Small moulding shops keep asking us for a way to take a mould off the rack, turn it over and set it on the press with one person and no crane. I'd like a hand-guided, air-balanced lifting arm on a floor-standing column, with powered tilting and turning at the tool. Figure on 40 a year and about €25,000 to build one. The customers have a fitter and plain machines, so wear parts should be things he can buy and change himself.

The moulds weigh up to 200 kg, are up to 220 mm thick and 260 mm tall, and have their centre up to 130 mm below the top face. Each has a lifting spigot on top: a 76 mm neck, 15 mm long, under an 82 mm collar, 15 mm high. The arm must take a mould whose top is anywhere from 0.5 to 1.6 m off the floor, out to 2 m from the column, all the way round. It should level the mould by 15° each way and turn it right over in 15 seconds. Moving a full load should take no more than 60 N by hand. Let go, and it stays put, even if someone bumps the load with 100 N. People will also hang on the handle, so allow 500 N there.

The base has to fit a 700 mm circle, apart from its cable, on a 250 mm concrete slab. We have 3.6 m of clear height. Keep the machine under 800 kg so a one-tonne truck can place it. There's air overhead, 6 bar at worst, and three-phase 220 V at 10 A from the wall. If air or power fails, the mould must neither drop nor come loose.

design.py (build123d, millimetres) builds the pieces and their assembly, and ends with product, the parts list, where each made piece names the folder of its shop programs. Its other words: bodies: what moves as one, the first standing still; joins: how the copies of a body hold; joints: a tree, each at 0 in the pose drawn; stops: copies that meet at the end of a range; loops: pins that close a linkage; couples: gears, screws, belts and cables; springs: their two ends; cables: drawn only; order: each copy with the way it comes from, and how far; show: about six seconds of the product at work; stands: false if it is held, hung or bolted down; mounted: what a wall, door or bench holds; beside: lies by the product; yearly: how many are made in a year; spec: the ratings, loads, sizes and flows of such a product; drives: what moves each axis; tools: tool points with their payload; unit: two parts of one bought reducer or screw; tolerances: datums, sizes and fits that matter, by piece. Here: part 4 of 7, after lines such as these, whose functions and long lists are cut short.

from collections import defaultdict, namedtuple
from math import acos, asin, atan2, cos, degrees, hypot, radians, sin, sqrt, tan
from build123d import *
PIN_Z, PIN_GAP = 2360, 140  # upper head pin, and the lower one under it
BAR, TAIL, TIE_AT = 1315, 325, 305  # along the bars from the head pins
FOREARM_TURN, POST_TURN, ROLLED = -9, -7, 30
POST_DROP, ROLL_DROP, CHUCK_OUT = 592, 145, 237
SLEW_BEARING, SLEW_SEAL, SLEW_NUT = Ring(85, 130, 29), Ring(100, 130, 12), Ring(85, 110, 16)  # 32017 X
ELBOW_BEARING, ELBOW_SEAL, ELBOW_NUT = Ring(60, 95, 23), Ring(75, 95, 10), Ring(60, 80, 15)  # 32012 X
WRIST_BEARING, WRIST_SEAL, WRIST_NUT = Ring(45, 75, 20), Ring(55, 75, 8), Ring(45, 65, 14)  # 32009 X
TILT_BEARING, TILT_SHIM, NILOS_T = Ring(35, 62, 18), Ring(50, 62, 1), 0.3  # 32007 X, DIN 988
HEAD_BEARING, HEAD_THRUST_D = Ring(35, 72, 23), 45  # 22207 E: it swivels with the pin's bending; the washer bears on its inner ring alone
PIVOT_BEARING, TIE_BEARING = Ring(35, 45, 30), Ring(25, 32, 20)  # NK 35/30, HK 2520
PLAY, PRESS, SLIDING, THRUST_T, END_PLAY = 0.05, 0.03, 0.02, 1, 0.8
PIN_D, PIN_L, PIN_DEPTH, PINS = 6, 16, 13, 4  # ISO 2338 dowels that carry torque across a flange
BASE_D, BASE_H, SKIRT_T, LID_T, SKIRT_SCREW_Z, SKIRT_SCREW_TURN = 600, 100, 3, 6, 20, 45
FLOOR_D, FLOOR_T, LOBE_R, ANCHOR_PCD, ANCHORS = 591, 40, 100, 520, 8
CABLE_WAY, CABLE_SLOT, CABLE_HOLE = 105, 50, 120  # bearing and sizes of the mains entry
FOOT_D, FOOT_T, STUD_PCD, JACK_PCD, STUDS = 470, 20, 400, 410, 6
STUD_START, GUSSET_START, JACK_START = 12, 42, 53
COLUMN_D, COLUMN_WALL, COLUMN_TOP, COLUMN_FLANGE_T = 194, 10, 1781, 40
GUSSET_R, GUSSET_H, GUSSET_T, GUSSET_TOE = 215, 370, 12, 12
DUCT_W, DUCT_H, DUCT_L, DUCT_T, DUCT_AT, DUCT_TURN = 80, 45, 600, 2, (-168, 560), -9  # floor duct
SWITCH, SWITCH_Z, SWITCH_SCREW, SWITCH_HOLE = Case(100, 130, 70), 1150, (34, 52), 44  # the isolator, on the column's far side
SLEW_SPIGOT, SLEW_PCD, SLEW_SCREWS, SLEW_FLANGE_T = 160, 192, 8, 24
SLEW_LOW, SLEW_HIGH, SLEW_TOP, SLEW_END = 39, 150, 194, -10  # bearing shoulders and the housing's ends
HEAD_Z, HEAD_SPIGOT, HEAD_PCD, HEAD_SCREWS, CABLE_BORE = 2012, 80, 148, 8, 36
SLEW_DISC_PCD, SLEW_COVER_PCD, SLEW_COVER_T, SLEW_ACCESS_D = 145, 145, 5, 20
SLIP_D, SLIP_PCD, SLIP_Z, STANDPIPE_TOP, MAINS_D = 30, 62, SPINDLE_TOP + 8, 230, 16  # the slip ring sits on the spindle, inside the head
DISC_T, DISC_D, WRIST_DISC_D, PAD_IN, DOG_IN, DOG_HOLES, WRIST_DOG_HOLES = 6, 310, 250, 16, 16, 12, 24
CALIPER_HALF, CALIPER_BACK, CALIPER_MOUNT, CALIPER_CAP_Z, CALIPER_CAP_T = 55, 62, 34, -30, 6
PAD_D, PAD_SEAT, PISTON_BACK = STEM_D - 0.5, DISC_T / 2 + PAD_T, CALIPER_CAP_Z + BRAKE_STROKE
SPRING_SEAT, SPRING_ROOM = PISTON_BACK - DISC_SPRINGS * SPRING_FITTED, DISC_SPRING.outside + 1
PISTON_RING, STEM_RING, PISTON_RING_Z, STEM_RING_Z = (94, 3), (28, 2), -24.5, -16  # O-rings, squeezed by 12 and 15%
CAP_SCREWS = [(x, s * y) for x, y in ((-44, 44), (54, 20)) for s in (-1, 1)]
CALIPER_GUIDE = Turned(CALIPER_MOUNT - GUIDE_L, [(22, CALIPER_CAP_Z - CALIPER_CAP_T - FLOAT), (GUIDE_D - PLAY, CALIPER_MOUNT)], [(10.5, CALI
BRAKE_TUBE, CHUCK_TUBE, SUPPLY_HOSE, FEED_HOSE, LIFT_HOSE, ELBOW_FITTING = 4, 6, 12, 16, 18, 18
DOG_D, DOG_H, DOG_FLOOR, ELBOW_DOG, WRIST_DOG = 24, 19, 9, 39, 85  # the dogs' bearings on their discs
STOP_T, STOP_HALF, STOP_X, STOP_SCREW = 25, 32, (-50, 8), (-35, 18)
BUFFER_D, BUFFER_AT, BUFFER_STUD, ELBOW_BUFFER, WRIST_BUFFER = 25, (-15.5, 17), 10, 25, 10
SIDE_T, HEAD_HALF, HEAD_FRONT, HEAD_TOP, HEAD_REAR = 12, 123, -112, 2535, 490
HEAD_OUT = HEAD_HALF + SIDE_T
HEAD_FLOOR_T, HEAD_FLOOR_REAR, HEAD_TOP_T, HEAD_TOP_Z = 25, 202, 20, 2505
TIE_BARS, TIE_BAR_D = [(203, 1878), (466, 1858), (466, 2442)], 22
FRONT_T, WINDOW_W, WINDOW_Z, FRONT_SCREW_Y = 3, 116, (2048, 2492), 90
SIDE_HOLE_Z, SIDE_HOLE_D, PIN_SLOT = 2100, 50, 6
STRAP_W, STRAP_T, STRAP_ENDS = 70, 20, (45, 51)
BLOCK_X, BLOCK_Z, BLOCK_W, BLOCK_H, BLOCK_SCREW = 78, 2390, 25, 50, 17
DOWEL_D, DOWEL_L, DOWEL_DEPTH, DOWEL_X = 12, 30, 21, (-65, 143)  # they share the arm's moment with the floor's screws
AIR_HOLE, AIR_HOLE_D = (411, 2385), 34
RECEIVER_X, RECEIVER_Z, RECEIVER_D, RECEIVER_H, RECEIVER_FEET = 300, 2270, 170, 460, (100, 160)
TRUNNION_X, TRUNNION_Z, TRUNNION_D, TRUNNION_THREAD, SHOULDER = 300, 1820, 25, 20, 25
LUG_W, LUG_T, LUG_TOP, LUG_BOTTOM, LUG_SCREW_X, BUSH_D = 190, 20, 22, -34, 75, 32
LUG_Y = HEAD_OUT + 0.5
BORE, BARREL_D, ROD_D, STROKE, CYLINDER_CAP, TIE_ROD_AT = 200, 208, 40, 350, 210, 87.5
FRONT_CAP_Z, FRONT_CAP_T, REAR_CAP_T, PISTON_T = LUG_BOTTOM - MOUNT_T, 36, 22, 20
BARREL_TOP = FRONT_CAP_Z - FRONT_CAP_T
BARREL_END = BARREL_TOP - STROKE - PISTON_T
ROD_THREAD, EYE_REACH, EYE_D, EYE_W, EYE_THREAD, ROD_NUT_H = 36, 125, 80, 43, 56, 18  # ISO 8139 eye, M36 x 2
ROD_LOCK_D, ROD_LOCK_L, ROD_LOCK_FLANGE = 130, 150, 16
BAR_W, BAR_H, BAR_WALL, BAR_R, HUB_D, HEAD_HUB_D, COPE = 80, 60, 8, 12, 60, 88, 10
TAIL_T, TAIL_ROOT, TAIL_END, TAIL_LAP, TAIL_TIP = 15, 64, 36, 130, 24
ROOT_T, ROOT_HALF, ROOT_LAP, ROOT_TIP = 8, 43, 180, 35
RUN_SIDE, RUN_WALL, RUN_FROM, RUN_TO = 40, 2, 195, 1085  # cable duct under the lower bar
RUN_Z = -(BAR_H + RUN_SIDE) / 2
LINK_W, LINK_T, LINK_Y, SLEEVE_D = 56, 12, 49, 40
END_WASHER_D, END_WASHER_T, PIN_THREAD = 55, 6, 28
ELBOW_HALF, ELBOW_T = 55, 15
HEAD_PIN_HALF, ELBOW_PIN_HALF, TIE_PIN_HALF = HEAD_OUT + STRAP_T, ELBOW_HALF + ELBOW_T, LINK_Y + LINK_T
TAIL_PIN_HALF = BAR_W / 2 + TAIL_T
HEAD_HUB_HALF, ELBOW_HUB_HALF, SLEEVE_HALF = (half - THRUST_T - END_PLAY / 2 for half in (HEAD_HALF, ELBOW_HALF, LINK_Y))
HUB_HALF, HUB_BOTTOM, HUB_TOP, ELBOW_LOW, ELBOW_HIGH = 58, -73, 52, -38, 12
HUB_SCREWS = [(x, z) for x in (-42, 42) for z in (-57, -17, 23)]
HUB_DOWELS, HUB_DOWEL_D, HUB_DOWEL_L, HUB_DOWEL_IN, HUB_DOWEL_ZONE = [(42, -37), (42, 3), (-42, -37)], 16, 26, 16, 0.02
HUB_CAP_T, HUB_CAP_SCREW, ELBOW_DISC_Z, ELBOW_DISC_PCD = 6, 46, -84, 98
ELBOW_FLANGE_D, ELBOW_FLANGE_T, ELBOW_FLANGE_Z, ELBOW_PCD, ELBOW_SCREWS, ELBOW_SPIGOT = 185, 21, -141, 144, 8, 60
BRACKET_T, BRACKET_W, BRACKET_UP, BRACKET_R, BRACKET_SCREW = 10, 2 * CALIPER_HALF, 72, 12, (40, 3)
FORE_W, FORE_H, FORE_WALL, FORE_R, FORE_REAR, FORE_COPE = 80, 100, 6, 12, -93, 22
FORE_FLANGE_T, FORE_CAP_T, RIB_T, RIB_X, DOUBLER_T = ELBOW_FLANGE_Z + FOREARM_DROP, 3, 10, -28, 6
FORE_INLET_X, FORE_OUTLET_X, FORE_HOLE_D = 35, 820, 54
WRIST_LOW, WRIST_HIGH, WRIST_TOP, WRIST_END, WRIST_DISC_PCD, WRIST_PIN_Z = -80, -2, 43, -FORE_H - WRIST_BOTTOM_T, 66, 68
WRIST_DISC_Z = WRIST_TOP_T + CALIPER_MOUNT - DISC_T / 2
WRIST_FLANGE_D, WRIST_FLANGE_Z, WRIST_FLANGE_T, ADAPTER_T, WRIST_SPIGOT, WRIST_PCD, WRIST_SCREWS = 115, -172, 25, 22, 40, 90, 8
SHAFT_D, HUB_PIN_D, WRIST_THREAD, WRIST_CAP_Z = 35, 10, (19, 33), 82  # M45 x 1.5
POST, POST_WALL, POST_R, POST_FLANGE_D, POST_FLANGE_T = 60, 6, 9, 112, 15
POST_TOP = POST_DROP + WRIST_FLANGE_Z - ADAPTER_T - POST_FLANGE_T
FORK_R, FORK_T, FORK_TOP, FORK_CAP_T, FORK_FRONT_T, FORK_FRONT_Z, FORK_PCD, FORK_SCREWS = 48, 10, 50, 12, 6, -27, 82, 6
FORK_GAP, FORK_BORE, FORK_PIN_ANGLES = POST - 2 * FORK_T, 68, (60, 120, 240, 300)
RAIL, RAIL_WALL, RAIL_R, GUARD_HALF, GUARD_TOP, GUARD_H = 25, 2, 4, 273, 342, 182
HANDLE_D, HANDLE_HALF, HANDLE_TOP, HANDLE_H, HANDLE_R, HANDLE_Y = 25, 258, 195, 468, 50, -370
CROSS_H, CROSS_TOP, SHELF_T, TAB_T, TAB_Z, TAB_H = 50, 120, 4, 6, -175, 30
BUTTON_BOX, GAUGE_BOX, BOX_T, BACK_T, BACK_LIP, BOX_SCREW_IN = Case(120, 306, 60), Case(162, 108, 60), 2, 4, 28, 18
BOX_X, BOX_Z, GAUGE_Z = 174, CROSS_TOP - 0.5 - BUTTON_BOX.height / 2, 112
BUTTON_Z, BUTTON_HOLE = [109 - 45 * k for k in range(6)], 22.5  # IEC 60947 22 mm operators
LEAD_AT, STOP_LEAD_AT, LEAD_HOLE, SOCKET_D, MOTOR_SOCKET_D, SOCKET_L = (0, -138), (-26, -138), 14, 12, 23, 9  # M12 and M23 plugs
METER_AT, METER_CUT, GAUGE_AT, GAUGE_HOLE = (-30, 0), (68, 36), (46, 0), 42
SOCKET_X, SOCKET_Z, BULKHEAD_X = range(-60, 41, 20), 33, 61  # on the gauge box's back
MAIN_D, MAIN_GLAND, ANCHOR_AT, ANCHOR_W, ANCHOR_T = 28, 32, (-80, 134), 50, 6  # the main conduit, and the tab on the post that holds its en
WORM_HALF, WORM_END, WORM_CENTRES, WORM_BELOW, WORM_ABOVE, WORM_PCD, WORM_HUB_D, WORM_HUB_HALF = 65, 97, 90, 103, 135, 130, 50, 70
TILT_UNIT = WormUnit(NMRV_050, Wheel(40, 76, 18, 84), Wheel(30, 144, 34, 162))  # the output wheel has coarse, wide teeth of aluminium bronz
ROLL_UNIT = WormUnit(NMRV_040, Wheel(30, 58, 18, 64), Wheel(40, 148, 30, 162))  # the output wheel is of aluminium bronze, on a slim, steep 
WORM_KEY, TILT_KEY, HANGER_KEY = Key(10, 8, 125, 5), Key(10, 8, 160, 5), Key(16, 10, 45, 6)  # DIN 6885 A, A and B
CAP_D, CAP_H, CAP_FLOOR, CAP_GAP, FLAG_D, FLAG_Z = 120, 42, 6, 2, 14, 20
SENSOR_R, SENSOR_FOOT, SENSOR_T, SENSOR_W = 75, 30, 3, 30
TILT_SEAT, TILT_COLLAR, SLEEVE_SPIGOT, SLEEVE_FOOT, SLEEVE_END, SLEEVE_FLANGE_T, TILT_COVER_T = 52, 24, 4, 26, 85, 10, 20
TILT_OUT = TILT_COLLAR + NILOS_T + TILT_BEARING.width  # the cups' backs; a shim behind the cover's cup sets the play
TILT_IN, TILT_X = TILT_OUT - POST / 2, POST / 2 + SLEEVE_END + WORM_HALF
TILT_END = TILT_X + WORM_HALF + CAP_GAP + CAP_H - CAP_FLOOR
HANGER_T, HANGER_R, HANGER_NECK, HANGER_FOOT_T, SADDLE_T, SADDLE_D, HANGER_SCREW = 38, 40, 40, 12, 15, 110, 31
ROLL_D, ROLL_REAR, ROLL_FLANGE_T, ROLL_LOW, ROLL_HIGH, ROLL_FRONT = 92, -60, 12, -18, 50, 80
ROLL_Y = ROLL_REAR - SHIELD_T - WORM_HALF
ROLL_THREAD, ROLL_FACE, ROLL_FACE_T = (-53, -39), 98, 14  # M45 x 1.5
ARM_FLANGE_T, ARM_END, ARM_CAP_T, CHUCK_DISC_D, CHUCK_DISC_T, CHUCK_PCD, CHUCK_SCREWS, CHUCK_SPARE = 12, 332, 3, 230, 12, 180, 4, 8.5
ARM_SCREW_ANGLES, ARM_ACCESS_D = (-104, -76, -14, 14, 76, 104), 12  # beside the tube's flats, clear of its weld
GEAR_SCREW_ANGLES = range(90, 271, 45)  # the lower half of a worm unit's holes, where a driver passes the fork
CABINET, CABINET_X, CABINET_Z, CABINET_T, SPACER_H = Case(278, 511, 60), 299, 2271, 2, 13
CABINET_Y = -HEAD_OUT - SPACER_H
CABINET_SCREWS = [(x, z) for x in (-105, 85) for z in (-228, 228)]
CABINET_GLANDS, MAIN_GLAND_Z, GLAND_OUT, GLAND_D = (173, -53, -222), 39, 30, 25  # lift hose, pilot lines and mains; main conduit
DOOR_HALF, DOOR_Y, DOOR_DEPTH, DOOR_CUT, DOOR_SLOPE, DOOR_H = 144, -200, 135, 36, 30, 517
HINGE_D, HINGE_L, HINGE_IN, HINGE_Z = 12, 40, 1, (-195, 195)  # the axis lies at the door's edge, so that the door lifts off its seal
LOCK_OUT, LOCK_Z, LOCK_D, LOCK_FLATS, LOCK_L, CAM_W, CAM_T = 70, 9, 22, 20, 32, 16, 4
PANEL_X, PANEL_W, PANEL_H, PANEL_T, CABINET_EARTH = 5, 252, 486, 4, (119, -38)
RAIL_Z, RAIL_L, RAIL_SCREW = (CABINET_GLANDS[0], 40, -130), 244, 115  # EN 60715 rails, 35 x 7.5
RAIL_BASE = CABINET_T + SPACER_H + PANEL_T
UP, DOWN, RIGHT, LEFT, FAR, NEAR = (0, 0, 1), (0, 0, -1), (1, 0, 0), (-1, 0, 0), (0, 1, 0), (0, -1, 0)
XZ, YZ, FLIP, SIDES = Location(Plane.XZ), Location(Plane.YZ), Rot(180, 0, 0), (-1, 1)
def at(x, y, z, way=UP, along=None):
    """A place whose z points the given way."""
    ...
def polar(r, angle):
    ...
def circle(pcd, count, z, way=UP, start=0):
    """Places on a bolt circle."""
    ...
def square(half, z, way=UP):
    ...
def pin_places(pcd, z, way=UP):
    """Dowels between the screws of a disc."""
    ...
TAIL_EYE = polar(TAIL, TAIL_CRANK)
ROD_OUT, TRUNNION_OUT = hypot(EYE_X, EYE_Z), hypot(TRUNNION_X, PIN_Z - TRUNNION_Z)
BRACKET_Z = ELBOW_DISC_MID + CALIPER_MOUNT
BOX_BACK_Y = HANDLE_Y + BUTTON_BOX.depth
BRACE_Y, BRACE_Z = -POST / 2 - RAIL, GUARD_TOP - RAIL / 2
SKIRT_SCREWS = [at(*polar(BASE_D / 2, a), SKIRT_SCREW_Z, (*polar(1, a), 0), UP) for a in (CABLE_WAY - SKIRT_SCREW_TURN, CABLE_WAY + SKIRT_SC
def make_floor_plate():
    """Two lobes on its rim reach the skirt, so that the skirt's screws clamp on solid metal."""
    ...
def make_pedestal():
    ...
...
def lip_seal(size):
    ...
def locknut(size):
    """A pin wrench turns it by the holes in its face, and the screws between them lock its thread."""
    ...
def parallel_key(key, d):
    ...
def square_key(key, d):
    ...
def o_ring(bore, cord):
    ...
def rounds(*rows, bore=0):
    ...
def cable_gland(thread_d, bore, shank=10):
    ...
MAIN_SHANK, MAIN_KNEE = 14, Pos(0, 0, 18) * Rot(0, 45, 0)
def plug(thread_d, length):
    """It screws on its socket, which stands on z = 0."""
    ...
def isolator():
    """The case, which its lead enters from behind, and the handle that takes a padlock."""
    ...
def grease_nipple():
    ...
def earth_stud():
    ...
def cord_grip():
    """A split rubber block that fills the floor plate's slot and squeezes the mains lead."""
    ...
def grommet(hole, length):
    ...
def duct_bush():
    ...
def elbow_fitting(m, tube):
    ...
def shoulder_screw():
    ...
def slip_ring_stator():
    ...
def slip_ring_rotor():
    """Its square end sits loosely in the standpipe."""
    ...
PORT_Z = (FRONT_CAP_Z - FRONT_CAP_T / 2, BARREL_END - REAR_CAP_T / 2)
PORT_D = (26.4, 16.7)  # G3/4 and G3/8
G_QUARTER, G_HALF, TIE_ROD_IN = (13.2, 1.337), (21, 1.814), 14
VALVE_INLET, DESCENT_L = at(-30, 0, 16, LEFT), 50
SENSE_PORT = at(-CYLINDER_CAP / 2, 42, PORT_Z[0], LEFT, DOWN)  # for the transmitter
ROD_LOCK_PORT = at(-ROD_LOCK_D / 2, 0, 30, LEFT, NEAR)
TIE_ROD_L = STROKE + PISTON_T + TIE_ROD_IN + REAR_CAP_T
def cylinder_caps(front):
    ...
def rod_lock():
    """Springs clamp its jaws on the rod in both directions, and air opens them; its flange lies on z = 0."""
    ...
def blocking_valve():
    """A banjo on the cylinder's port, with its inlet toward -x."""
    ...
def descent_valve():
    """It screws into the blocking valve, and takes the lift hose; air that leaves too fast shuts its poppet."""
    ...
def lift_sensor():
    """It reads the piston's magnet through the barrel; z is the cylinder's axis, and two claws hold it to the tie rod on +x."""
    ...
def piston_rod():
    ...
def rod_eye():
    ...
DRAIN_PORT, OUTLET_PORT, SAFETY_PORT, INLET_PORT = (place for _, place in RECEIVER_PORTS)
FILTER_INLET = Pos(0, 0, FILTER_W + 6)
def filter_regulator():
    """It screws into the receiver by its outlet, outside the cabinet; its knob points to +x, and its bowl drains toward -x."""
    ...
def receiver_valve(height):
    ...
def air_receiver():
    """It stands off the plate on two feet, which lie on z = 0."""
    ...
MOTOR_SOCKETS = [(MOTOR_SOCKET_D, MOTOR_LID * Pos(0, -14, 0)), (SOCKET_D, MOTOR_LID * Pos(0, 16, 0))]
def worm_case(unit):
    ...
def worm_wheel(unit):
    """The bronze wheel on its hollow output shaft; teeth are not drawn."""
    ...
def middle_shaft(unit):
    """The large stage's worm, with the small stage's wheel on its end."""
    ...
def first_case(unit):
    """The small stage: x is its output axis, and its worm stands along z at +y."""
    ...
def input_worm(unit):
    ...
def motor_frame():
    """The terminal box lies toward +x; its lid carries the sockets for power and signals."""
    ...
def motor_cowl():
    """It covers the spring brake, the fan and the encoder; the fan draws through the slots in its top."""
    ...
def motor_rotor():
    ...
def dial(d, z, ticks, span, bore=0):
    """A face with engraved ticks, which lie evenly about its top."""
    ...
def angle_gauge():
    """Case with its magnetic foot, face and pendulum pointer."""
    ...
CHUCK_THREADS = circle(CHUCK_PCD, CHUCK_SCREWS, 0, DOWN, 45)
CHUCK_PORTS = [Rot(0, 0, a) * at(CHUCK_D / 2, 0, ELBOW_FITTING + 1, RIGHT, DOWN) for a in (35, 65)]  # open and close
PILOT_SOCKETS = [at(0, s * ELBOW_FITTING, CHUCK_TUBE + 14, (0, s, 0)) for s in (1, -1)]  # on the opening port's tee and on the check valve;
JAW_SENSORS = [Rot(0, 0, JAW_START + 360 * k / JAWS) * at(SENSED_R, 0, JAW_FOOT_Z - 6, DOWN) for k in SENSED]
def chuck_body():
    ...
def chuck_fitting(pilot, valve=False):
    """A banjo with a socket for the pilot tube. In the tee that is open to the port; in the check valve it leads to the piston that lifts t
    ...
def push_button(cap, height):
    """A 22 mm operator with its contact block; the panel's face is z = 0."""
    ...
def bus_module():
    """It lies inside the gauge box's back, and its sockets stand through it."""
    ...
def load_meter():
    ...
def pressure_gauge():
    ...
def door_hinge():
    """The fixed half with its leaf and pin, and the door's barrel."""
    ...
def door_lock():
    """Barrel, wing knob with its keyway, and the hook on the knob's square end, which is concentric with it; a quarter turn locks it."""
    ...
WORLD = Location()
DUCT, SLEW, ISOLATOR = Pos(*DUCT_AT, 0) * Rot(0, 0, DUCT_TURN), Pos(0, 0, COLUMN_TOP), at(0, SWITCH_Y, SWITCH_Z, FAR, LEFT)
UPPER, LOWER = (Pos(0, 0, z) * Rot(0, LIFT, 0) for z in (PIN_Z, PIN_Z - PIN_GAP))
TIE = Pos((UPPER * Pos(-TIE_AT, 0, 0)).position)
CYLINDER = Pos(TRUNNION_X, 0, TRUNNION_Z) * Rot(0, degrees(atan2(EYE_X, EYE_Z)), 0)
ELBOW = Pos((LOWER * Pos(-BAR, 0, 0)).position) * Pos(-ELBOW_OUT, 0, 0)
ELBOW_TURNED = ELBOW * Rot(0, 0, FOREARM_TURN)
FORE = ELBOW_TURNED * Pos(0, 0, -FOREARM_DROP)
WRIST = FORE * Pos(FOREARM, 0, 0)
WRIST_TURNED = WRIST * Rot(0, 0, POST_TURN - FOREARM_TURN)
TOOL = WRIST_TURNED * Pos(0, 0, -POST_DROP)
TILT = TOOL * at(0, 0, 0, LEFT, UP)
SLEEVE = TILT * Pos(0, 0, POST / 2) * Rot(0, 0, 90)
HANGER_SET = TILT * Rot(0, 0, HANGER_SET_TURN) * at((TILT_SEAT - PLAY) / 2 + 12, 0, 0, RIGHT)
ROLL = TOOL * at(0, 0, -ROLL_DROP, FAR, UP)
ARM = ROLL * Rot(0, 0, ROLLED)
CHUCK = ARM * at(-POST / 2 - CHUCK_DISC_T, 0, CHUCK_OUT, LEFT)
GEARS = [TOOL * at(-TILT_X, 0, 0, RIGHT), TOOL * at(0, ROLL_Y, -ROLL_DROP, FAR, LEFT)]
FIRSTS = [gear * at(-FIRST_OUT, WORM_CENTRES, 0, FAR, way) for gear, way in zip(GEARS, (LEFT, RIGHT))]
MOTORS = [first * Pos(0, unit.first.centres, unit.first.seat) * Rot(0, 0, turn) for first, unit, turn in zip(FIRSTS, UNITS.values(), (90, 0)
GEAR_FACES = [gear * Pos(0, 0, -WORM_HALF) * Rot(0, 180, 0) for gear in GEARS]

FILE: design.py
CAPS = [face * Pos(0, 0, CAP_GAP) * Rot(0, 0, turn) for face, turn in zip(GEAR_FACES, (0, -ROLLED))]
GAUGES = [face * Pos(0, 0, CAP_GAP + CAP_H) for face in GEAR_FACES]
CALIPERS = [SLEW_CALIPER, ELBOW * ELBOW_CALIPER, WRIST * WRIST_CALIPER]
STOPS = [caliper * at(0, 0, CALIPER_MOUNT, DOWN) for caliper in CALIPERS[1:]]
ROD_LOCK, ANCHOR = CYLINDER * Pos(0, 0, LUG_BOTTOM), TOOL * Pos(0, *ANCHOR_AT)
GUARD = TOOL * Pos(0, -(POST + RAIL) / 2, GUARD_TOP - GUARD_H / 2) * XZ
BRACES = [TOOL * at(s * (GUARD_HALF - RAIL / 2), BRACE_Y, BRACE_Z, LEFT, NEAR) for s in SIDES]
PANELS = [TOOL * at(x, HANDLE_Y, z, NEAR) for x, z in ((-BOX_X, BOX_Z), (BOX_X, BOX_Z), (0, GAUGE_Z))]
BOXES = [panel * Rot(0, 180, 0) for panel in PANELS]
CAB, RECEIVER = at(CABINET_X, CABINET_Y, CABINET_Z, NEAR), at(RECEIVER_X, HEAD_OUT, RECEIVER_Z, FAR, LEFT)
HINGES = [Pos(CABINET_X + DOOR_HALF + HINGE_D / 2, DOOR_Y - HINGE_IN, CABINET_Z + z) for z in HINGE_Z]
LOCK = at(CABINET_X - DOOR_HALF, DOOR_Y - LOCK_OUT, CABINET_Z + LOCK_Z, LEFT, NEAR)
EARTH_STUDS = [Rot(0, 0, CABLE_WAY) * Pos(250, 50, FLOOR_T), TOOL * at(0, -POST / 2, 95, NEAR), CAB * Pos(*CABINET_EARTH, CABINET_T),
               CAB * at(DOOR_HALF - CABINET_T, CABINET_EARTH[1], 110, LEFT)]  # base, post, cabinet and door
HEAD_PINS = [bar * at(0, 0, 0, FAR) for bar in (UPPER, LOWER)]
ELBOW_PINS = [bar * at(-BAR, 0, 0, FAR) for bar in (UPPER, LOWER)]
TIE_PINS = [bar * at(-TIE_AT, 0, 0, FAR) for bar in (UPPER, LOWER)]
TAIL_PINS = [UPPER * at(TAIL_EYE[0], 0, TAIL_EYE[1], FAR)]
BRAKE_FITTINGS = [caliper * BRAKE_PORT * Rot(0, 0, turn) for caliper, turn in zip(CALIPERS, (180, 90, 90))]
BACKS = [panel * Pos(0, 0, -BUTTON_BOX.depth) for panel in PANELS]
CONNECTORS = [BACKS[k] * Pos(*spot, 0) for k, spot in ((0, LEAD_AT), (1, LEAD_AT), (1, STOP_LEAD_AT))]
# On the bus module: left box, tilt signals, bus, jaw sensors, roll signals, right box; then both boxes, the stop button, and the motors' signals
SIGNAL_PLUGS = [*(BACKS[2] * at(x, SOCKET_Z, 0, DOWN) for x in SOCKET_X), *(place * at(0, 0, -5, DOWN) for place in CONNECTORS),
                *(motor * MOTOR_SOCKETS[1][1] for motor in MOTORS)]
MOTOR_PLUGS, SIGNAL_PLUG_L, MOTOR_PLUG_L = [motor * MOTOR_SOCKETS[0][1] for motor in MOTORS], 32, 44
MAIN_ELBOW = CAB * gland_places(0, [MAIN_GLAND_Z])[0]
DOGS = [ELBOW_TURNED * at(*polar(DISC_D / 2 - DOG_IN, ELBOW_DOG), ELBOW_DISC_Z + DISC_T),
        WRIST_TURNED * at(*polar(WRIST_DISC_D / 2 - DOG_IN, WRIST_DOG), WRIST_DISC_Z, DOWN)]
PORTS = [CYLINDER * at(-CYLINDER_CAP / 2, 0, z, LEFT) for z in PORT_Z]
DESCENT, SENSOR_CLAMP = PORTS[0] * VALVE_INLET, CYLINDER * Pos(0, 0, (BARREL_TOP + BARREL_END) / 2) * Rot(0, 0, 135)

# What clips on the cabinet's rails: name, rail, place along it, width, height, depth
DEVICES = [("Pilot regulator", 0, -20, 76, 80, 70), ("Load regulator", 0, 99, 50, 70, 70),
           ("Safety relay", 1, -80, 23, 96, 110), ("Power supply", 1, -43, 40, 90, 100), ("Controller", 1, 18, 72, 90, 75), ("Valve island", 1, 93, 68, 90, 65),
           ("Breaker", 2, -89, 54, 85, 70), ("Contactor", 2, -37, 45, 85, 90), ("Tilt inverter", 2, 22, 68, 126, 132), ("Roll inverter", 2, 93, 68, 126, 132)]
DEVICE = {name: (CAB * Pos(x, RAIL_Z[rail], RAIL_BASE), size) for name, rail, x, *size in DEVICES}


def ends(frames, half):
    """Both ends of each pin, far then near, with z pointing out."""
    return [frame * turn * Pos(0, 0, half) for frame in frames for turn in (WORLD, FLIP)]


def pin_ends(out):
    return [place for frames, half in ((HEAD_PINS, HEAD_PIN_HALF), (ELBOW_PINS, ELBOW_PIN_HALF), (TIE_PINS, TIE_PIN_HALF), (TAIL_PINS, TAIL_PIN_HALF))
            for place in ends(frames, half + out)]


def pair(frame, inner, t):
    """An upright plate on each side, near then far."""
    return [frame * Pos(0, y, 0) * XZ for y in (-inner, inner + t)]


def on_sides(frame, spots, y):
    return [frame * at(x, s * y, z, (0, s, 0)) for s in SIDES for x, z in spots]


def copies(frame, places, piece):
    return [frame * place * piece for place in places]


def button_places(box, rows):
    return [PANELS[box] * Pos(0, BUTTON_Z[k], 0) for k in rows]


if __name__ == "__main__":
    slew_rings, elbow_rings, wrist_rings = (taper_bearing(size) for size in (SLEW_BEARING, ELBOW_BEARING, WRIST_BEARING))
    slew_seats = [at(0, 0, SLEW_HIGH), at(0, 0, SLEW_LOW, DOWN)]
    elbow_seats = [at(0, 0, ELBOW_LOW, DOWN), at(0, 0, ELBOW_HIGH)]
    wrist_seats = [WRIST * at(0, 0, WRIST_LOW, DOWN), WRIST * at(0, 0, WRIST_HIGH), ROLL * at(0, 0, ROLL_HIGH), ROLL * at(0, 0, ROLL_LOW, DOWN)]
    tilt_seats, tilt_rings = [place * FLIP for place in ends([TILT], TILT_OUT)], taper_bearing(TILT_BEARING)
    isolator_case, isolator_handle = isolator()
    gauge_case, gauge_face, gauge_pointer = angle_gauge()
    hinge_leaf, hinge_barrel = door_hinge()
    lock_barrel, lock_knob, lock_cam = door_lock()
    foot_top = BASE_H + FOOT_T
    anchors = circle(ANCHOR_PCD, ANCHORS, FLOOR_T, start=CABLE_WAY + 180 / ANCHORS)
    studs, jacks = circle(STUD_PCD, STUDS, foot_top, start=STUD_START), circle(JACK_PCD, STUDS, foot_top, start=JACK_START)
    adjusters = [at(x * BLOCK_X, s * HEAD_OUT, BLOCK_Z, (0, s, 0)) for s in SIDES for x in SIDES]
    adjuster_tips = [at(x * STRAP_W / 2, s * (HEAD_OUT + BLOCK_W / 2), BLOCK_Z, (x, 0, 0)) for s in SIDES for x in SIDES]
    cabinet_spots = [Pos(x, z, 0) for x, z in CABINET_SCREWS]
    caliper_lids = [caliper * at(0, 0, CALIPER_CAP_Z, DOWN) for caliper in CALIPERS]
    dowels = [*(ELBOW_TURNED * place for place in pin_places(ELBOW_DISC_PCD, ELBOW_DISC_Z + DISC_T)),
              *(WRIST_TURNED * place for place in pin_places(WRIST_DISC_PCD, WRIST_DISC_Z, DOWN)),
              *(SLEEVE * place for place in fork_pins(PIN_L / 2))]
    saddle = TOOL * Pos(0, 0, ROLL_D / 2 - ROLL_DROP)
    door = Pos(CABINET_X, DOOR_Y - DOOR_DEPTH, CABINET_Z)
    plugs = [*(CAB * place for place in TRAY_PLUGS), *(door * place for s in SIDES for place in door_plugs(s * (DOOR_H / 2 + CABINET_T), (0, 0, s)))]
    assembly = Compound(children=[
        WORLD * make_floor_plate(),  # Floor plate-1
        Pos(0, 0, FLOOR_T) * make_pedestal(),  # Pedestal-1
        *copies(Pos(0, 0, 30), anchors, stud(20, FLOOR_T + 30)),  # Anchor stud
        *copies(WORLD, anchors, ring(21, 37, 3)),  # Anchor washer
        *copies(Pos(0, 0, 3), anchors, nut(20)),  # Anchor nut
        WORLD * make_base_skirt(),  # Base skirt-1
        Pos(0, 0, BASE_H - LID_T) * make_base_lid(),  # Base lid-1
        Rot(0, 0, CABLE_WAY) * Pos(FLOOR_D / 2 - 15, 0, 0) * cord_grip(),  # Cord grip-1
        *copies(WORLD, EARTH_STUDS, earth_stud()),  # Earth stud
        *copies(WORLD, SKIRT_SCREWS, button_screw(6, 16)),  # Skirt screw
        *copies(Pos(0, 0, 25), studs, stud(20, 75)),  # Column stud
        *copies(WORLD, studs, ring(21, 37, 3)),  # Stud washer
        *copies(Pos(0, 0, 3), studs, dome_nut()),  # Dome nut
        *copies(Pos(0, 0, 35 - FOOT_T), jacks, hex_bolt(12, 35)),  # Jack screw
        *copies(WORLD, jacks, nut(12)),  # Jack nut
        Pos(0, 0, BASE_H) * make_column_foot(),  # Column foot-1
        Pos(0, 0, foot_top) * make_column_tube(),  # Column tube-1
        *copies(Pos(0, 0, foot_top), [Rot(0, 0, GUSSET_START + 360 * k / STUDS) * Pos(COLUMN_D / 2, GUSSET_T / 2, 0) * XZ for k in range(STUDS)], make_column_gusset()),  # Column gusset
        SLEW * make_column_flange(),  # Column flange-1
        DUCT * Pos(0, 0, DUCT_H) * FLIP * make_floor_duct(),  # Floor duct-1
        ISOLATOR * Rot(0, 180, 0) * make_isolator_channel(),  # Isolator channel-1
        ISOLATOR * grommet(SWITCH_HOLE, 24),  # Column grommet-1
        ISOLATOR * isolator_case,  # Isolator-1
        ISOLATOR * isolator_handle,  # Isolator handle-1
        *copies(ISOLATOR, switch_screws(6), cap_screw(5, 12)),  # Isolator screw

        SLEW * make_slew_housing(),  # Slew housing-1
        *copies(SLEW, circle(SLEW_PCD, SLEW_SCREWS, SLEW_FLANGE_T), cap_screw(12, 45)),  # Slew screw
        *copies(SLEW, slew_seats, slew_rings[0]),  # Slew cone
        *copies(SLEW, slew_seats, slew_rings[1]),  # Slew cup

        SLEW * at(0, 0, SLEW_TOP - 1, DOWN) * lip_seal(SLEW_SEAL),  # Slew seal-1
        SLEW * make_slew_spindle(),  # Slew spindle-1
        SLEW * at(0, 0, SLEW_LOW - SLEW_BEARING.width, DOWN) * locknut(SLEW_NUT),  # Slew nut-1
        SLEW * Pos(0, 0, SLEW_TOP) * make_slew_disc(),  # Slew disc-1
        *copies(SLEW, circle(SLEW_DISC_PCD, 8, SLEW_TOP + DISC_T), sunk_screw(6, 16)),  # Slew disc screw
        SLEW * at(0, 0, SLEW_END, DOWN) * make_slew_cover(),  # Slew cover-1
        *copies(SLEW, circle(SLEW_COVER_PCD, 4, SLEW_END - SLEW_COVER_T, DOWN), cap_screw(5, 12)),  # Slew cover screw
        SLEW * Pos(0, 0, SLEW_END) * make_standpipe(),  # Standpipe-1
        SLEW * at(0, 0, SLEW_END - SLEW_COVER_T, DOWN) * grommet(MAINS_D + 5, SLEW_COVER_T),  # Mains grommet-1
        SLEW * Pos(0, 0, SLIP_Z) * slip_ring_stator(),  # Slip ring stator-1
        SLEW * Pos(0, 0, STANDPIPE_TOP) * slip_ring_rotor(),  # Slip ring rotor-1
        *copies(SLEW, circle(SLIP_PCD, 4, SLIP_Z + 4), cap_screw(5, 12)),  # Slip ring screw

        *copies(WORLD, CALIPERS, make_caliper_body()),  # Caliper body
        *copies(WORLD, CALIPERS, make_brake_piston()),  # Brake piston
        *copies(WORLD, [caliper * Pos(0, 0, PISTON_RING_Z) for caliper in CALIPERS], o_ring(*PISTON_RING)),  # Piston ring
        *copies(WORLD, [caliper * Pos(0, 0, STEM_RING_Z) for caliper in CALIPERS], o_ring(*STEM_RING)),  # Stem ring
        *copies(WORLD, CALIPERS, make_pad_screw()),  # Pad screw
        *copies(WORLD, [caliper * at(0, 0, PISTON_BACK, DOWN) for caliper in CALIPERS], nut(12, height=6)),  # Pad nut
        *copies(WORLD, [caliper * Pos(0, 0, SPRING_SEAT) for caliper in CALIPERS], disc_springs()),  # Brake spring
        *copies(WORLD, [caliper * Pos(0, 0, z) for z in (DISC_T / 2, -PAD_SEAT) for caliper in CALIPERS], make_brake_pad()),  # Brake pad
        *copies(WORLD, caliper_lids, make_caliper_cap()),  # Caliper cap
        *copies(WORLD, CALIPERS, make_spring_cup()),  # Spring cup
        *copies(WORLD, [lid * Pos(x, y, CALIPER_CAP_T) for lid in caliper_lids for x, y in CAP_SCREWS], sunk_screw(6, 16)),  # Caliper cap screw
        *copies(WORLD, BRAKE_FITTINGS, elbow_fitting(6, BRAKE_TUBE)),  # Brake fitting
        *copies(WORLD, [seat * place for seat in CALIPERS for place in caliper_screws(0, UP)], make_caliper_guide()),  # Caliper guide
        *copies(WORLD, [seat * place for seat in CALIPERS for place in caliper_screws(CALIPER_GUIDE.start, DOWN)], cap_screw(10, 90)),  # Caliper screw
        *copies(WORLD, DOGS, make_stop_dog()),  # Stop dog
        DOGS[0] * Pos(0, 0, DOG_FLOOR) * cap_screw(10, 20),  # Dog screw-1
        DOGS[1] * Pos(0, 0, DOG_FLOOR) * cap_screw(10, 16),  # Wrist dog screw-1
        DOGS[0] * at(0, 0, -DISC_T, DOWN) * nut(10, height=5),  # Dog nut-1
        *copies(WORLD, STOPS, make_stop_block()),  # Stop block
        *copies(WORLD, [stop * place for stop in STOPS for place in stop_screws(STOP_T, UP)], sunk_screw(10, 35)),  # Stop block screw
        *copies(STOPS[0], BUFFER_SEATS, buffer(ELBOW_BUFFER)),  # Elbow buffer
        *copies(STOPS[1], BUFFER_SEATS, buffer(WRIST_BUFFER)),  # Wrist buffer

        Pos(0, 0, HEAD_Z) * make_head_floor(),  # Head floor-1
        *copies(WORLD, circle(HEAD_PCD, HEAD_SCREWS, HEAD_Z + HEAD_FLOOR_T, start=22.5), cap_screw(12, 45)),  # Head floor screw
        Pos(0, -HEAD_HALF, 0) * XZ * make_near_side(),  # Near side-1
        Pos(0, HEAD_OUT, 0) * XZ * make_far_side(),  # Far side-1
        Pos(0, 0, HEAD_TOP_Z) * make_head_top(),  # Head top-1
        *copies(WORLD, [at(x, 0, z, FAR) for x, z in TIE_BARS], make_tie_bar()),  # Tie bar
        *copies(WORLD, on_sides(WORLD, SIDE_SCREWS, HEAD_OUT), cap_screw(12, 30)),  # Side screw
        at(HEAD_FRONT, 0, 0, LEFT, NEAR) * make_head_front(),  # Head front-1
        *copies(WORLD, [at(HEAD_FRONT - FRONT_T, y, z, LEFT) for y, z in FRONT_SCREWS], button_screw(6, 12)),  # Front screw
        *copies(WORLD, on_sides(WORLD, DOWELS, HEAD_OUT - DOWEL_L), rounds((DOWEL_D, 0, DOWEL_L))),  # Head dowel
        *copies(WORLD, [at(AIR_HOLE[0], s * HEAD_HALF, AIR_HOLE[1], (0, -s, 0)) for s in SIDES], grommet(AIR_HOLE_D, SIDE_T)),  # Side grommet
        at(0, -HEAD_HALF, SIDE_HOLE_Z, FAR) * grommet(SIDE_HOLE_D, SIDE_T),  # Conduit grommet-1
        *copies(WORLD, pair(Pos(0, 0, PIN_Z), HEAD_OUT, STRAP_T), make_pin_strap()),  # Pin strap
        *copies(WORLD, adjusters, make_adjuster_block()),  # Adjuster block
        *copies(WORLD, on_sides(WORLD, BLOCK_SCREWS, HEAD_OUT + BLOCK_W), cap_screw(8, 35)),  # Block screw
        *copies(WORLD, [tip * Pos(0, 0, 70) for tip in adjuster_tips], stud(12, 70, 6)),  # Adjuster screw
        *copies(WORLD, [tip * Pos(0, 0, BLOCK_X - (BLOCK_W + STRAP_W) / 2) * FLIP for tip in adjuster_tips], nut(12)),  # Adjuster nut
        RECEIVER * air_receiver(),  # Air receiver-1
        RECEIVER * DRAIN_PORT * receiver_valve(16),  # Drain valve-1
        RECEIVER * SAFETY_PORT * receiver_valve(36),  # Safety valve-1
        RECEIVER * OUTLET_PORT * elbow_fitting(G_HALF[0], FEED_HOSE),  # Feed fitting-1
        RECEIVER * INLET_PORT * filter_regulator(),  # Filter regulator-1
        RECEIVER * INLET_PORT * FILTER_INLET * elbow_fitting(G_HALF[0], SUPPLY_HOSE),  # Supply fitting-1
        *copies(WORLD, [at(x, HEAD_OUT + 4, z, FAR) for x, z in RECEIVER_SCREWS], cap_screw(8, 16)),  # Receiver screw

        CYLINDER * Pos(0, 0, FRONT_CAP_Z) * make_trunnion_plate(),  # Trunnion plate-1
        *copies(WORLD, pair(CYLINDER, LUG_Y, LUG_T), make_trunnion_lug()),  # Trunnion lug
        *copies(WORLD, on_sides(CYLINDER, [(0, 0)], LUG_Y + LUG_T), rounds((BUSH_D + PRESS, -16.5, 0), (39, 0, 3.5), bore=TRUNNION_D)),  # Trunnion bush
        *copies(CYLINDER, [at(x, y, FRONT_CAP_Z, DOWN) for x, y in LUG_SCREWS], ring(13, 24, 2.5)),  # Lug washer
        *copies(CYLINDER, [at(x, y, FRONT_CAP_Z - 2.5, DOWN) for x, y in LUG_SCREWS], hex_bolt(12, 50)),  # Lug screw
        *copies(WORLD, on_sides(WORLD, [(TRUNNION_X, TRUNNION_Z)], HEAD_OUT + SHOULDER), shoulder_screw()),  # Trunnion screw
        *copies(WORLD, on_sides(WORLD, [(TRUNNION_X, TRUNNION_Z)], HEAD_HALF - 10), nut(TRUNNION_THREAD, height=10)),  # Trunnion nut
        ROD_LOCK * rod_lock(),  # Rod lock-1
        ROD_LOCK * ROD_LOCK_PORT * elbow_fitting(10, CHUCK_TUBE),  # Rod lock fitting-1
        *copies(ROD_LOCK, square(TIE_ROD_AT, ROD_LOCK_FLANGE), cap_screw(16, 60)),  # Cylinder screw
        CYLINDER * cylinder_caps(True),  # Cylinder front cap-1
        CYLINDER * cylinder_caps(False),  # Cylinder rear cap-1
        CYLINDER * Pos(0, 0, BARREL_END) * ring(BORE, BARREL_D, STROKE + PISTON_T),  # Cylinder barrel-1
        *copies(CYLINDER, square(TIE_ROD_AT, BARREL_TOP + TIE_ROD_IN), stud(16, TIE_ROD_L)),  # Cylinder tie rod
        CYLINDER * piston_rod(),  # Piston rod-1
        CYLINDER * Pos(0, 0, ROD_OUT - EYE_REACH - ROD_NUT_H) * nut(ROD_THREAD, 55, ROD_NUT_H),  # Rod nut-1
        CYLINDER * Pos(0, 0, ROD_OUT) * rod_eye(),  # Rod eye-1
        PORTS[0] * blocking_valve(),  # Blocking valve-1
        PORTS[1] * rounds((PORT_D[1], -10, 0), (21, 0, 5), (17, 5, 13)),  # Silencer-1
        DESCENT * descent_valve(),  # Descent valve-1
        CYLINDER * SENSE_PORT * rounds((10, -8, 0), (22, 0, 34), (SOCKET_D, 34, 42)),  # Pressure transmitter-1
        SENSOR_CLAMP * lift_sensor(),  # Lift sensor-1

        *copies(WORLD, [UPPER, LOWER], make_bar_tube()),  # Bar tube
        *copies(WORLD, HEAD_PINS, make_head_hub()),  # Head hub
        *copies(WORLD, ELBOW_PINS, make_elbow_hub()),  # Elbow hub
        *copies(WORLD, TIE_PINS, make_tie_sleeve()),  # Tie sleeve
        *copies(WORLD, pair(UPPER, BAR_W / 2, TAIL_T), make_tail_plate()),  # Tail plate
        *copies(WORLD, pair(LOWER, BAR_W / 2, ROOT_T), make_root_plate()),  # Root plate
        LOWER * Pos(-RUN_TO, 0, RUN_Z) * make_cable_duct(),  # Cable duct-1
        *copies(LOWER, [at(-RUN_FROM, 0, RUN_Z, RIGHT), at(-RUN_TO, 0, RUN_Z, LEFT)], duct_bush()),  # Duct bush
        *copies(WORLD, ends(HEAD_PINS, HEAD_HUB_HALF - HEAD_BEARING.width), ring(*HEAD_BEARING)),  # Head bearing
        *copies(WORLD, ends(ELBOW_PINS, ELBOW_HUB_HALF - PIVOT_BEARING.width), ring(*PIVOT_BEARING)),  # Pivot bearing
        *copies(WORLD, ends(TIE_PINS, SLEEVE_HALF - TIE_BEARING.width), ring(*TIE_BEARING)),  # Tie bearing
        *copies(WORLD, ends(HEAD_PINS, HEAD_HALF - THRUST_T), ring(HEAD_BEARING.bore, HEAD_THRUST_D, THRUST_T)),  # Head washer
        *copies(WORLD, ends(ELBOW_PINS, ELBOW_HALF - THRUST_T), ring(PIVOT_BEARING.bore, 52, THRUST_T)),  # Thrust washer
        *copies(WORLD, ends(TIE_PINS, LINK_Y - THRUST_T), ring(TIE_BEARING.bore, 42, THRUST_T)),  # Tie washer
        *copies(WORLD, HEAD_PINS, make_head_pin()),  # Head pin
        *copies(WORLD, ELBOW_PINS, make_elbow_pin()),  # Elbow pin
        *copies(WORLD, TIE_PINS, make_tie_pin()),  # Tie pin
        *copies(WORLD, TAIL_PINS, make_tail_pin()),  # Tail pin
        *copies(WORLD, ends(TAIL_PINS, (EYE_W + END_PLAY) / 2), make_eye_spacer()),  # Eye spacer
        *copies(WORLD, pair(TIE, LINK_Y, LINK_T), make_tie_link()),  # Tie link
        *copies(WORLD, pin_ends(0), make_end_washer()),  # End washer
        *copies(WORLD, pin_ends(END_WASHER_T), hollow_bolt(16, 30)),  # Pin bolt
        *copies(WORLD, [*pin_ends(END_WASHER_T + 10), SLEW * SLEW_NIPPLE, ELBOW * Pos(0, 0, HUB_TOP + HUB_CAP_T), WRIST * WRIST_NIPPLE, ROLL * ROLL_NIPPLE], grease_nipple()),  # Grease nipple

        ELBOW * Pos(0, -ELBOW_HALF, 0) * XZ * make_near_elbow_plate(),  # Near elbow plate-1
        ELBOW * Pos(0, ELBOW_PIN_HALF, 0) * XZ * make_far_elbow_plate(),  # Far elbow plate-1
        ELBOW * make_elbow_block(),  # Elbow block-1
        *copies(WORLD, on_sides(ELBOW, HUB_SCREWS, ELBOW_PIN_HALF), sunk_screw(12, 30)),  # Elbow plate screw
        *copies(WORLD, on_sides(ELBOW, HUB_DOWELS, ELBOW_HALF - HUB_DOWEL_IN), rounds((HUB_DOWEL_D, 0, HUB_DOWEL_L))),  # Elbow dowel
        ELBOW * Pos(0, 0, HUB_TOP) * make_elbow_cap(),  # Elbow cap-1
        *copies(ELBOW, square(HUB_CAP_SCREW, HUB_TOP + HUB_CAP_T), cap_screw(5, 16)),  # Elbow cap screw
        ELBOW * Pos(0, 0, BRACKET_Z) * make_brake_bracket(),  # Brake bracket-1
        *copies(ELBOW * Pos(-BRACKET_T, 0, 0), BRACKET_SCREWS, cap_screw(12, 25)),  # Bracket screw
        *copies(ELBOW, elbow_seats, elbow_rings[0]),  # Elbow cone
        *copies(ELBOW, elbow_seats, elbow_rings[1]),  # Elbow cup
        ELBOW * Pos(0, 0, HUB_BOTTOM) * lip_seal(ELBOW_SEAL),  # Elbow seal-1
        ELBOW_TURNED * make_elbow_spindle(),  # Elbow spindle-1
        ELBOW_TURNED * make_seal_ring(),  # Seal ring-1
        ELBOW_TURNED * Pos(0, 0, ELBOW_HIGH + ELBOW_BEARING.width) * locknut(ELBOW_NUT),  # Elbow nut-1
        *copies(ELBOW_TURNED, circle(ELBOW_PCD, ELBOW_SCREWS, ELBOW_FLANGE_Z + ELBOW_FLANGE_T, start=22.5), cap_screw(12, 35)),  # Elbow flange screw
        ELBOW_TURNED * Pos(0, 0, ELBOW_DISC_Z) * make_elbow_disc(),  # Elbow disc-1
        *copies(ELBOW_TURNED, circle(ELBOW_DISC_PCD, 8, ELBOW_DISC_Z + DISC_T), sunk_screw(6, 16)),  # Elbow disc screw

        FORE * Pos(0, 0, -FORE_H / 2) * make_forearm_tube(),  # Forearm tube-1
        *copies(FORE * Pos(0, 0, -FORE_H / 2), FORE_HOLES, grommet(FORE_HOLE_D, FORE_WALL)),  # Forearm grommet
        FORE * make_forearm_flange(),  # Forearm flange-1
        *copies(FORE, [at(RIB_X - s * RIB_T / 2, s * FORE_W / 2, 0, (s, 0, 0), (0, s, 0)) for s in SIDES], make_forearm_rib()),  # Forearm rib
        *copies(WORLD, pair(FORE, FORE_W / 2, DOUBLER_T), make_forearm_doubler()),  # Forearm doubler
        FORE * at(FORE_REAR, 0, -FORE_H / 2, LEFT) * make_forearm_cap(),  # Forearm cap-1
        WRIST * make_wrist_top_plate(),  # Wrist top plate-1
        WRIST * Pos(0, 0, WRIST_END) * make_wrist_bottom_plate(),  # Wrist bottom plate-1
        WRIST * make_wrist_housing(),  # Wrist housing-1
        *copies(WORLD, wrist_seats, wrist_rings[0]),  # Wrist cone
        *copies(WORLD, wrist_seats, wrist_rings[1]),  # Wrist cup
        *copies(WORLD, [WRIST * at(0, 0, WRIST_END), WRIST * at(0, 0, WRIST_TOP - WRIST_SEAL.width), ROLL * at(0, 0, ROLL_FRONT, DOWN)], lip_seal(WRIST_SEAL)),  # Wrist seal
        *copies(WORLD, [seat * Pos(0, 0, WRIST_BEARING.width) for seat in wrist_seats[1::2]], locknut(WRIST_NUT)),  # Wrist nut
        WRIST_TURNED * make_wrist_spindle(),  # Wrist spindle-1
        WRIST_TURNED * make_wrist_hub(),  # Wrist hub-1
        WRIST_TURNED * at(0, -35, WRIST_PIN_Z, FAR) * rounds((HUB_PIN_D, 0, 70)),  # Hub pin-1
        WRIST_TURNED * Pos(0, 0, WRIST_DISC_Z + DISC_T) * FLIP * make_wrist_disc(),  # Wrist disc-1
        *copies(WRIST_TURNED, circle(WRIST_DISC_PCD, 8, WRIST_DISC_Z, DOWN), sunk_screw(4, 12)),  # Wrist disc screw
        WRIST_TURNED * Pos(0, 0, WRIST_FLANGE_Z) * make_wrist_adapter(),  # Wrist adapter-1
        *copies(WORLD, [place * FLIP for place in dowels], rounds((PIN_D, 0, PIN_L))),  # Torque dowel
        *copies(WRIST_TURNED, circle(WRIST_PCD, WRIST_SCREWS, WRIST_FLANGE_Z + WRIST_FLANGE_T, start=22.5), cap_screw(10, 60)),  # Wrist screw

        TOOL * Pos(0, 0, POST_TOP) * make_post_flange(),  # Post flange-1
        TOOL * Pos(0, 0, FORK_TOP + FORK_CAP_T) * make_post_tube(),  # Post tube-1
        TOOL * Pos(0, 0, FORK_TOP) * make_fork_cap(),  # Fork cap-1
        *copies(TOOL, [Rot(0, 0, a) * Pos(FORK_GAP / 2, 0, 0) * YZ for a in (180, 0)], make_fork_cheek()),  # Fork cheek
        ANCHOR * make_conduit_tab(),  # Conduit tab-1
        ANCHOR * Pos(0, 0, ANCHOR_T) * cable_gland(MAIN_GLAND, MAIN_D + 0.5, MAIN_SHANK),  # Conduit gland-1
        TOOL * Pos(0, FORK_R, (FORK_TOP + FORK_FRONT_Z) / 2) * XZ * make_fork_front(),  # Fork front-1
        *copies(GUARD, [Rot(0, 0, a) * Pos(0, (GUARD_H - RAIL) / 2, 0) for a in (0, 180)], make_guard_rail()),  # Guard rail
        *copies(GUARD, [Rot(0, 0, a) * Pos(0, GUARD_HALF - RAIL / 2, 0) for a in (90, -90)], make_guard_upright()),  # Guard upright
        *copies(WORLD, BRACES, make_brace()),  # Brace

        *copies(TOOL * Pos(0, HANDLE_Y, HANDLE_TOP - HANDLE_H / 2) * XZ, [Rot(0, 0, 180), WORLD], make_handle_half()),  # Handle half
        TOOL * Pos(0, BOX_BACK_Y + RAIL / 2, CROSS_TOP - CROSS_H / 2) * make_cross_bar(),  # Cross bar-1
        *copies(TOOL * Pos(0, 0, CROSS_TOP), [Pos(0, 0, SHELF_T) * Rot(0, 180, 0), WORLD], make_handle_shelf()),  # Handle shelf
        *copies(TOOL, [Pos(s * HANDLE_HALF - TAB_T / 2, 0, 0) * YZ for s in SIDES], make_handle_tab()),  # Handle tab
        BACKS[0] * make_button_box_back(),  # Button box back-1
        BACKS[1] * make_stop_box_back(),  # Stop box back-1
        BACKS[2] * make_gauge_box_back(),  # Gauge box back-1
        BACKS[2] * bus_module(),  # Bus module-1
        *copies(BACKS[2], module_screws(0, DOWN), button_screw(4, 10)),  # Module screw
        BACKS[2] * Pos(BULKHEAD_X, SOCKET_Z, 0) * rounds((LEAD_HOLE, 0, 16), (18, -8, 0), bore=BRAKE_TUBE + 0.2),  # Air bulkhead-1
        *copies(WORLD, CONNECTORS, rounds((LEAD_HOLE, 0, 16), (19, -5, 0), (SOCKET_D, -5 - SOCKET_L, -5))),  # Box connector
        *copies(WORLD, SIGNAL_PLUGS, plug(SOCKET_D, SIGNAL_PLUG_L)),  # Signal plug
        *copies(WORLD, MOTOR_PLUGS, plug(MOTOR_SOCKET_D, MOTOR_PLUG_L)),  # Motor plug
        *copies(WORLD, BOXES[:2], make_button_box()),  # Button box
        BOXES[2] * make_gauge_box(),  # Gauge box-1
        *copies(WORLD, [box * place for box, case in zip(BOXES, (BUTTON_BOX, BUTTON_BOX, GAUGE_BOX)) for place in box_screws(case, case.width / 2)], button_screw(4, 6)),  # Box screw
        *copies(WORLD, button_places(0, (0, 1, 3)) + button_places(1, (3, 4, 5)), push_button(22, 12)),  # Black button
        button_places(0, [2])[0] * push_button(22, 12),  # Red button-1
        button_places(0, [4])[0] * push_button(22, 12),  # Amber button-1
        button_places(0, [5])[0] * push_button(22, 12),  # Green button-1
        button_places(1, [0])[0] * push_button(38, 26),  # Stop button-1
        button_places(1, [1])[0] * push_button(16, 14),  # Power lamp-1
        button_places(1, [2])[0] * push_button(20, 22),  # Selector-1
        *copies(WORLD, [place * at(0, 0, -BOX_T, DOWN) for box in (0, 1) for place in button_places(box, range(len(BUTTON_Z)))], ring(22, 29, 6)),  # Button nut
        PANELS[2] * Pos(*METER_AT, 0) * load_meter(),  # Load meter-1
        PANELS[2] * Pos(*GAUGE_AT, 0) * pressure_gauge(),  # Pressure gauge-1
        PANELS[2] * Pos(*GAUGE_AT, 0) * dial(42, 4, 11, 270),  # Gauge dial-1

        SLEEVE * make_tilt_sleeve(),  # Tilt sleeve-1
        TILT * FLIP * Pos(0, 0, POST / 2) * Rot(0, 0, 90) * make_tilt_cover(),  # Tilt cover-1
        *copies(TILT, circle(FORK_PCD, FORK_SCREWS, POST / 2 + SLEEVE_FOOT), cap_screw(8, 35)),  # Sleeve screw
        *copies(TILT * FLIP, circle(FORK_PCD, FORK_SCREWS, POST / 2 + TILT_COVER_T), cap_screw(8, 30)),  # Tilt cover screw
        *copies(SLEEVE, SLEEVE_GEAR_SCREWS, sunk_screw(10, 25)),  # Tilt gear screw
        *copies(WORLD, tilt_seats, tilt_rings[0]),  # Tilt cone
        *copies(WORLD, tilt_seats, tilt_rings[1]),  # Tilt cup
        *copies(WORLD, ends([TILT], TILT_COLLAR), nilos_ring(TILT_BEARING)),  # Nilos ring
        TILT * FLIP * Pos(0, 0, TILT_OUT) * ring(TILT_SHIM.bore, TILT_SHIM.outside - 0.1, TILT_SHIM.width),  # Tilt shim-1
        TILT * make_tilt_shaft(),  # Tilt shaft-1
        *copies(TILT, [WORLD, Rot(0, 0, 180)], square_key(HANGER_KEY, TILT_SEAT)),  # Hanger key
        HANGER_SET * stud(8, 12, 4),  # Hanger set screw-1
        TILT * Pos(0, 0, TILT_END - TILT_KEY.length / 2) * parallel_key(TILT_KEY, SHAFT_D),  # Tilt key-1
        TILT * Pos(0, 0, -HANGER_T / 2) * make_hanger(),  # Hanger-1
        saddle * Pos(0, 0, SADDLE_T) * make_hanger_foot(),  # Hanger foot-1
        *copies(saddle, square(HANGER_SCREW, SADDLE_T + HANGER_FOOT_T), cap_screw(10, 25)),  # Hanger screw
        saddle * make_roll_saddle(),  # Roll saddle-1
        ROLL * make_roll_housing(),  # Roll housing-1
        GEARS[1] * Pos(0, 0, WORM_HALF) * make_gear_shield(),  # Gear shield-1
        *copies(ROLL, [at(*polar(WORM_PCD / 2, a), ROLL_REAR + ROLL_FLANGE_T) for a in GEAR_SCREW_ANGLES], cap_screw(10, 35)),  # Roll gear screw
        ARM * make_roll_shaft(),  # Roll shaft-1
        ARM * Pos(0, 0, ROLL_Y) * parallel_key(WORM_KEY, SHAFT_D),  # Roll key-1
        GEARS[0] * worm_case(TILT_UNIT),  # Worm case-1
        GEARS[0] * at(WORM_END - 3, WORM_CENTRES, 0, RIGHT) * rounds((64, 0, 2)),  # Worm cover-1
        TILT * Pos(0, 0, TILT_X) * worm_wheel(TILT_UNIT),  # Worm wheel-1
        GEARS[0] * at(0, WORM_CENTRES, 0, RIGHT) * middle_shaft(TILT_UNIT),  # Middle worm-1
        FIRSTS[0] * first_case(TILT_UNIT),  # First case-1
        MOTORS[0] * input_worm(TILT_UNIT),  # Input worm-1
        MOTORS[0] * motor_frame(),  # Motor frame-1
        MOTORS[0] * motor_cowl(),  # Motor cowl-1
        MOTORS[0] * motor_rotor(),  # Motor rotor-1
        GEARS[1] * worm_case(ROLL_UNIT),  # Roll worm case-1
        GEARS[1] * at(WORM_END - 3, WORM_CENTRES, 0, RIGHT) * rounds((64, 0, 2)),  # Roll worm cover-1
        ARM * Pos(0, 0, ROLL_Y) * worm_wheel(ROLL_UNIT),  # Roll worm wheel-1
        GEARS[1] * at(0, WORM_CENTRES, 0, RIGHT) * middle_shaft(ROLL_UNIT),  # Roll middle worm-1
        FIRSTS[1] * first_case(ROLL_UNIT),  # Roll first case-1
        MOTORS[1] * input_worm(ROLL_UNIT),  # Roll input worm-1
        MOTORS[1] * motor_frame(),  # Roll motor frame-1
        MOTORS[1] * motor_cowl(),  # Roll motor cowl-1
        MOTORS[1] * motor_rotor(),  # Roll motor rotor-1
        *copies(WORLD, CAPS, make_shaft_cap()),  # Shaft cap
        *copies(WORLD, GAUGES, sunk_screw(8, 20)),  # Shaft cap screw
        *copies(WORLD, [GAUGES[0], GAUGES[1] * Rot(0, 0, 20)], gauge_case),  # Angle gauge
        *copies(WORLD, GAUGES, gauge_face),  # Angle dial
        *copies(WORLD, GAUGES, gauge_pointer),  # Angle pointer
        *copies(WORLD, GEAR_FACES, make_sensor_bracket()),  # Sensor bracket
        *copies(WORLD, [face * place for face in GEAR_FACES for place in SENSOR_SCREWS], cap_screw(5, 12)),  # Sensor screw
        *copies(WORLD, [face * at(0, -CAP_D / 2 - 1.5, CAP_GAP + FLAG_Z, FAR) for face in GEAR_FACES], stud(8, 40)),  # Home sensor
        *copies(WORLD, [face * at(0, 4 - SENSOR_R - SENSOR_T, CAP_GAP + FLAG_Z, NEAR) for face in GEAR_FACES] + [CHUCK * place for place in JAW_SENSORS], nut(8, 13, 4)),  # Sensor nut

        ARM * Pos(0, 0, ROLL_FACE) * make_arm_flange(),  # Arm flange-1
        *copies(ARM, [at(*polar(WRIST_PCD / 2, a), ROLL_FACE + ARM_FLANGE_T) for a in ARM_SCREW_ANGLES], cap_screw(10, 25)),  # Arm screw
        ARM * Pos(0, 0, ROLL_FACE + ARM_FLANGE_T) * make_chuck_arm(),  # Chuck arm-1
        ARM * Pos(0, 0, ARM_END) * make_arm_cap(),  # Arm cap-1
        *copies(ARM, [at(-POST / 2, s * POST / 2, CHUCK_OUT + s * RIB_T / 2, (0, 0, -s), (0, s, 0)) for s in SIDES], make_arm_rib()),  # Arm rib
        CHUCK * Pos(0, 0, -CHUCK_DISC_T) * make_chuck_disc(),  # Chuck disc-1
        *copies(CHUCK * Pos(0, 0, -CHUCK_DISC_T), CHUCK_THREADS, cap_screw(10, 30)),  # Chuck screw
        CHUCK * chuck_body(),  # Chuck body-1
        CHUCK * CHUCK_PORTS[0] * chuck_fitting(PILOT_SOCKETS[0]),  # Chuck fitting-1
        CHUCK * CHUCK_PORTS[1] * chuck_fitting(PILOT_SOCKETS[1], valve=True),  # Chuck check valve-1
        *copies(CHUCK, [place * Pos(0, 0, 19) for place in JAW_SENSORS], stud(8, 24)),  # Jaw sensor
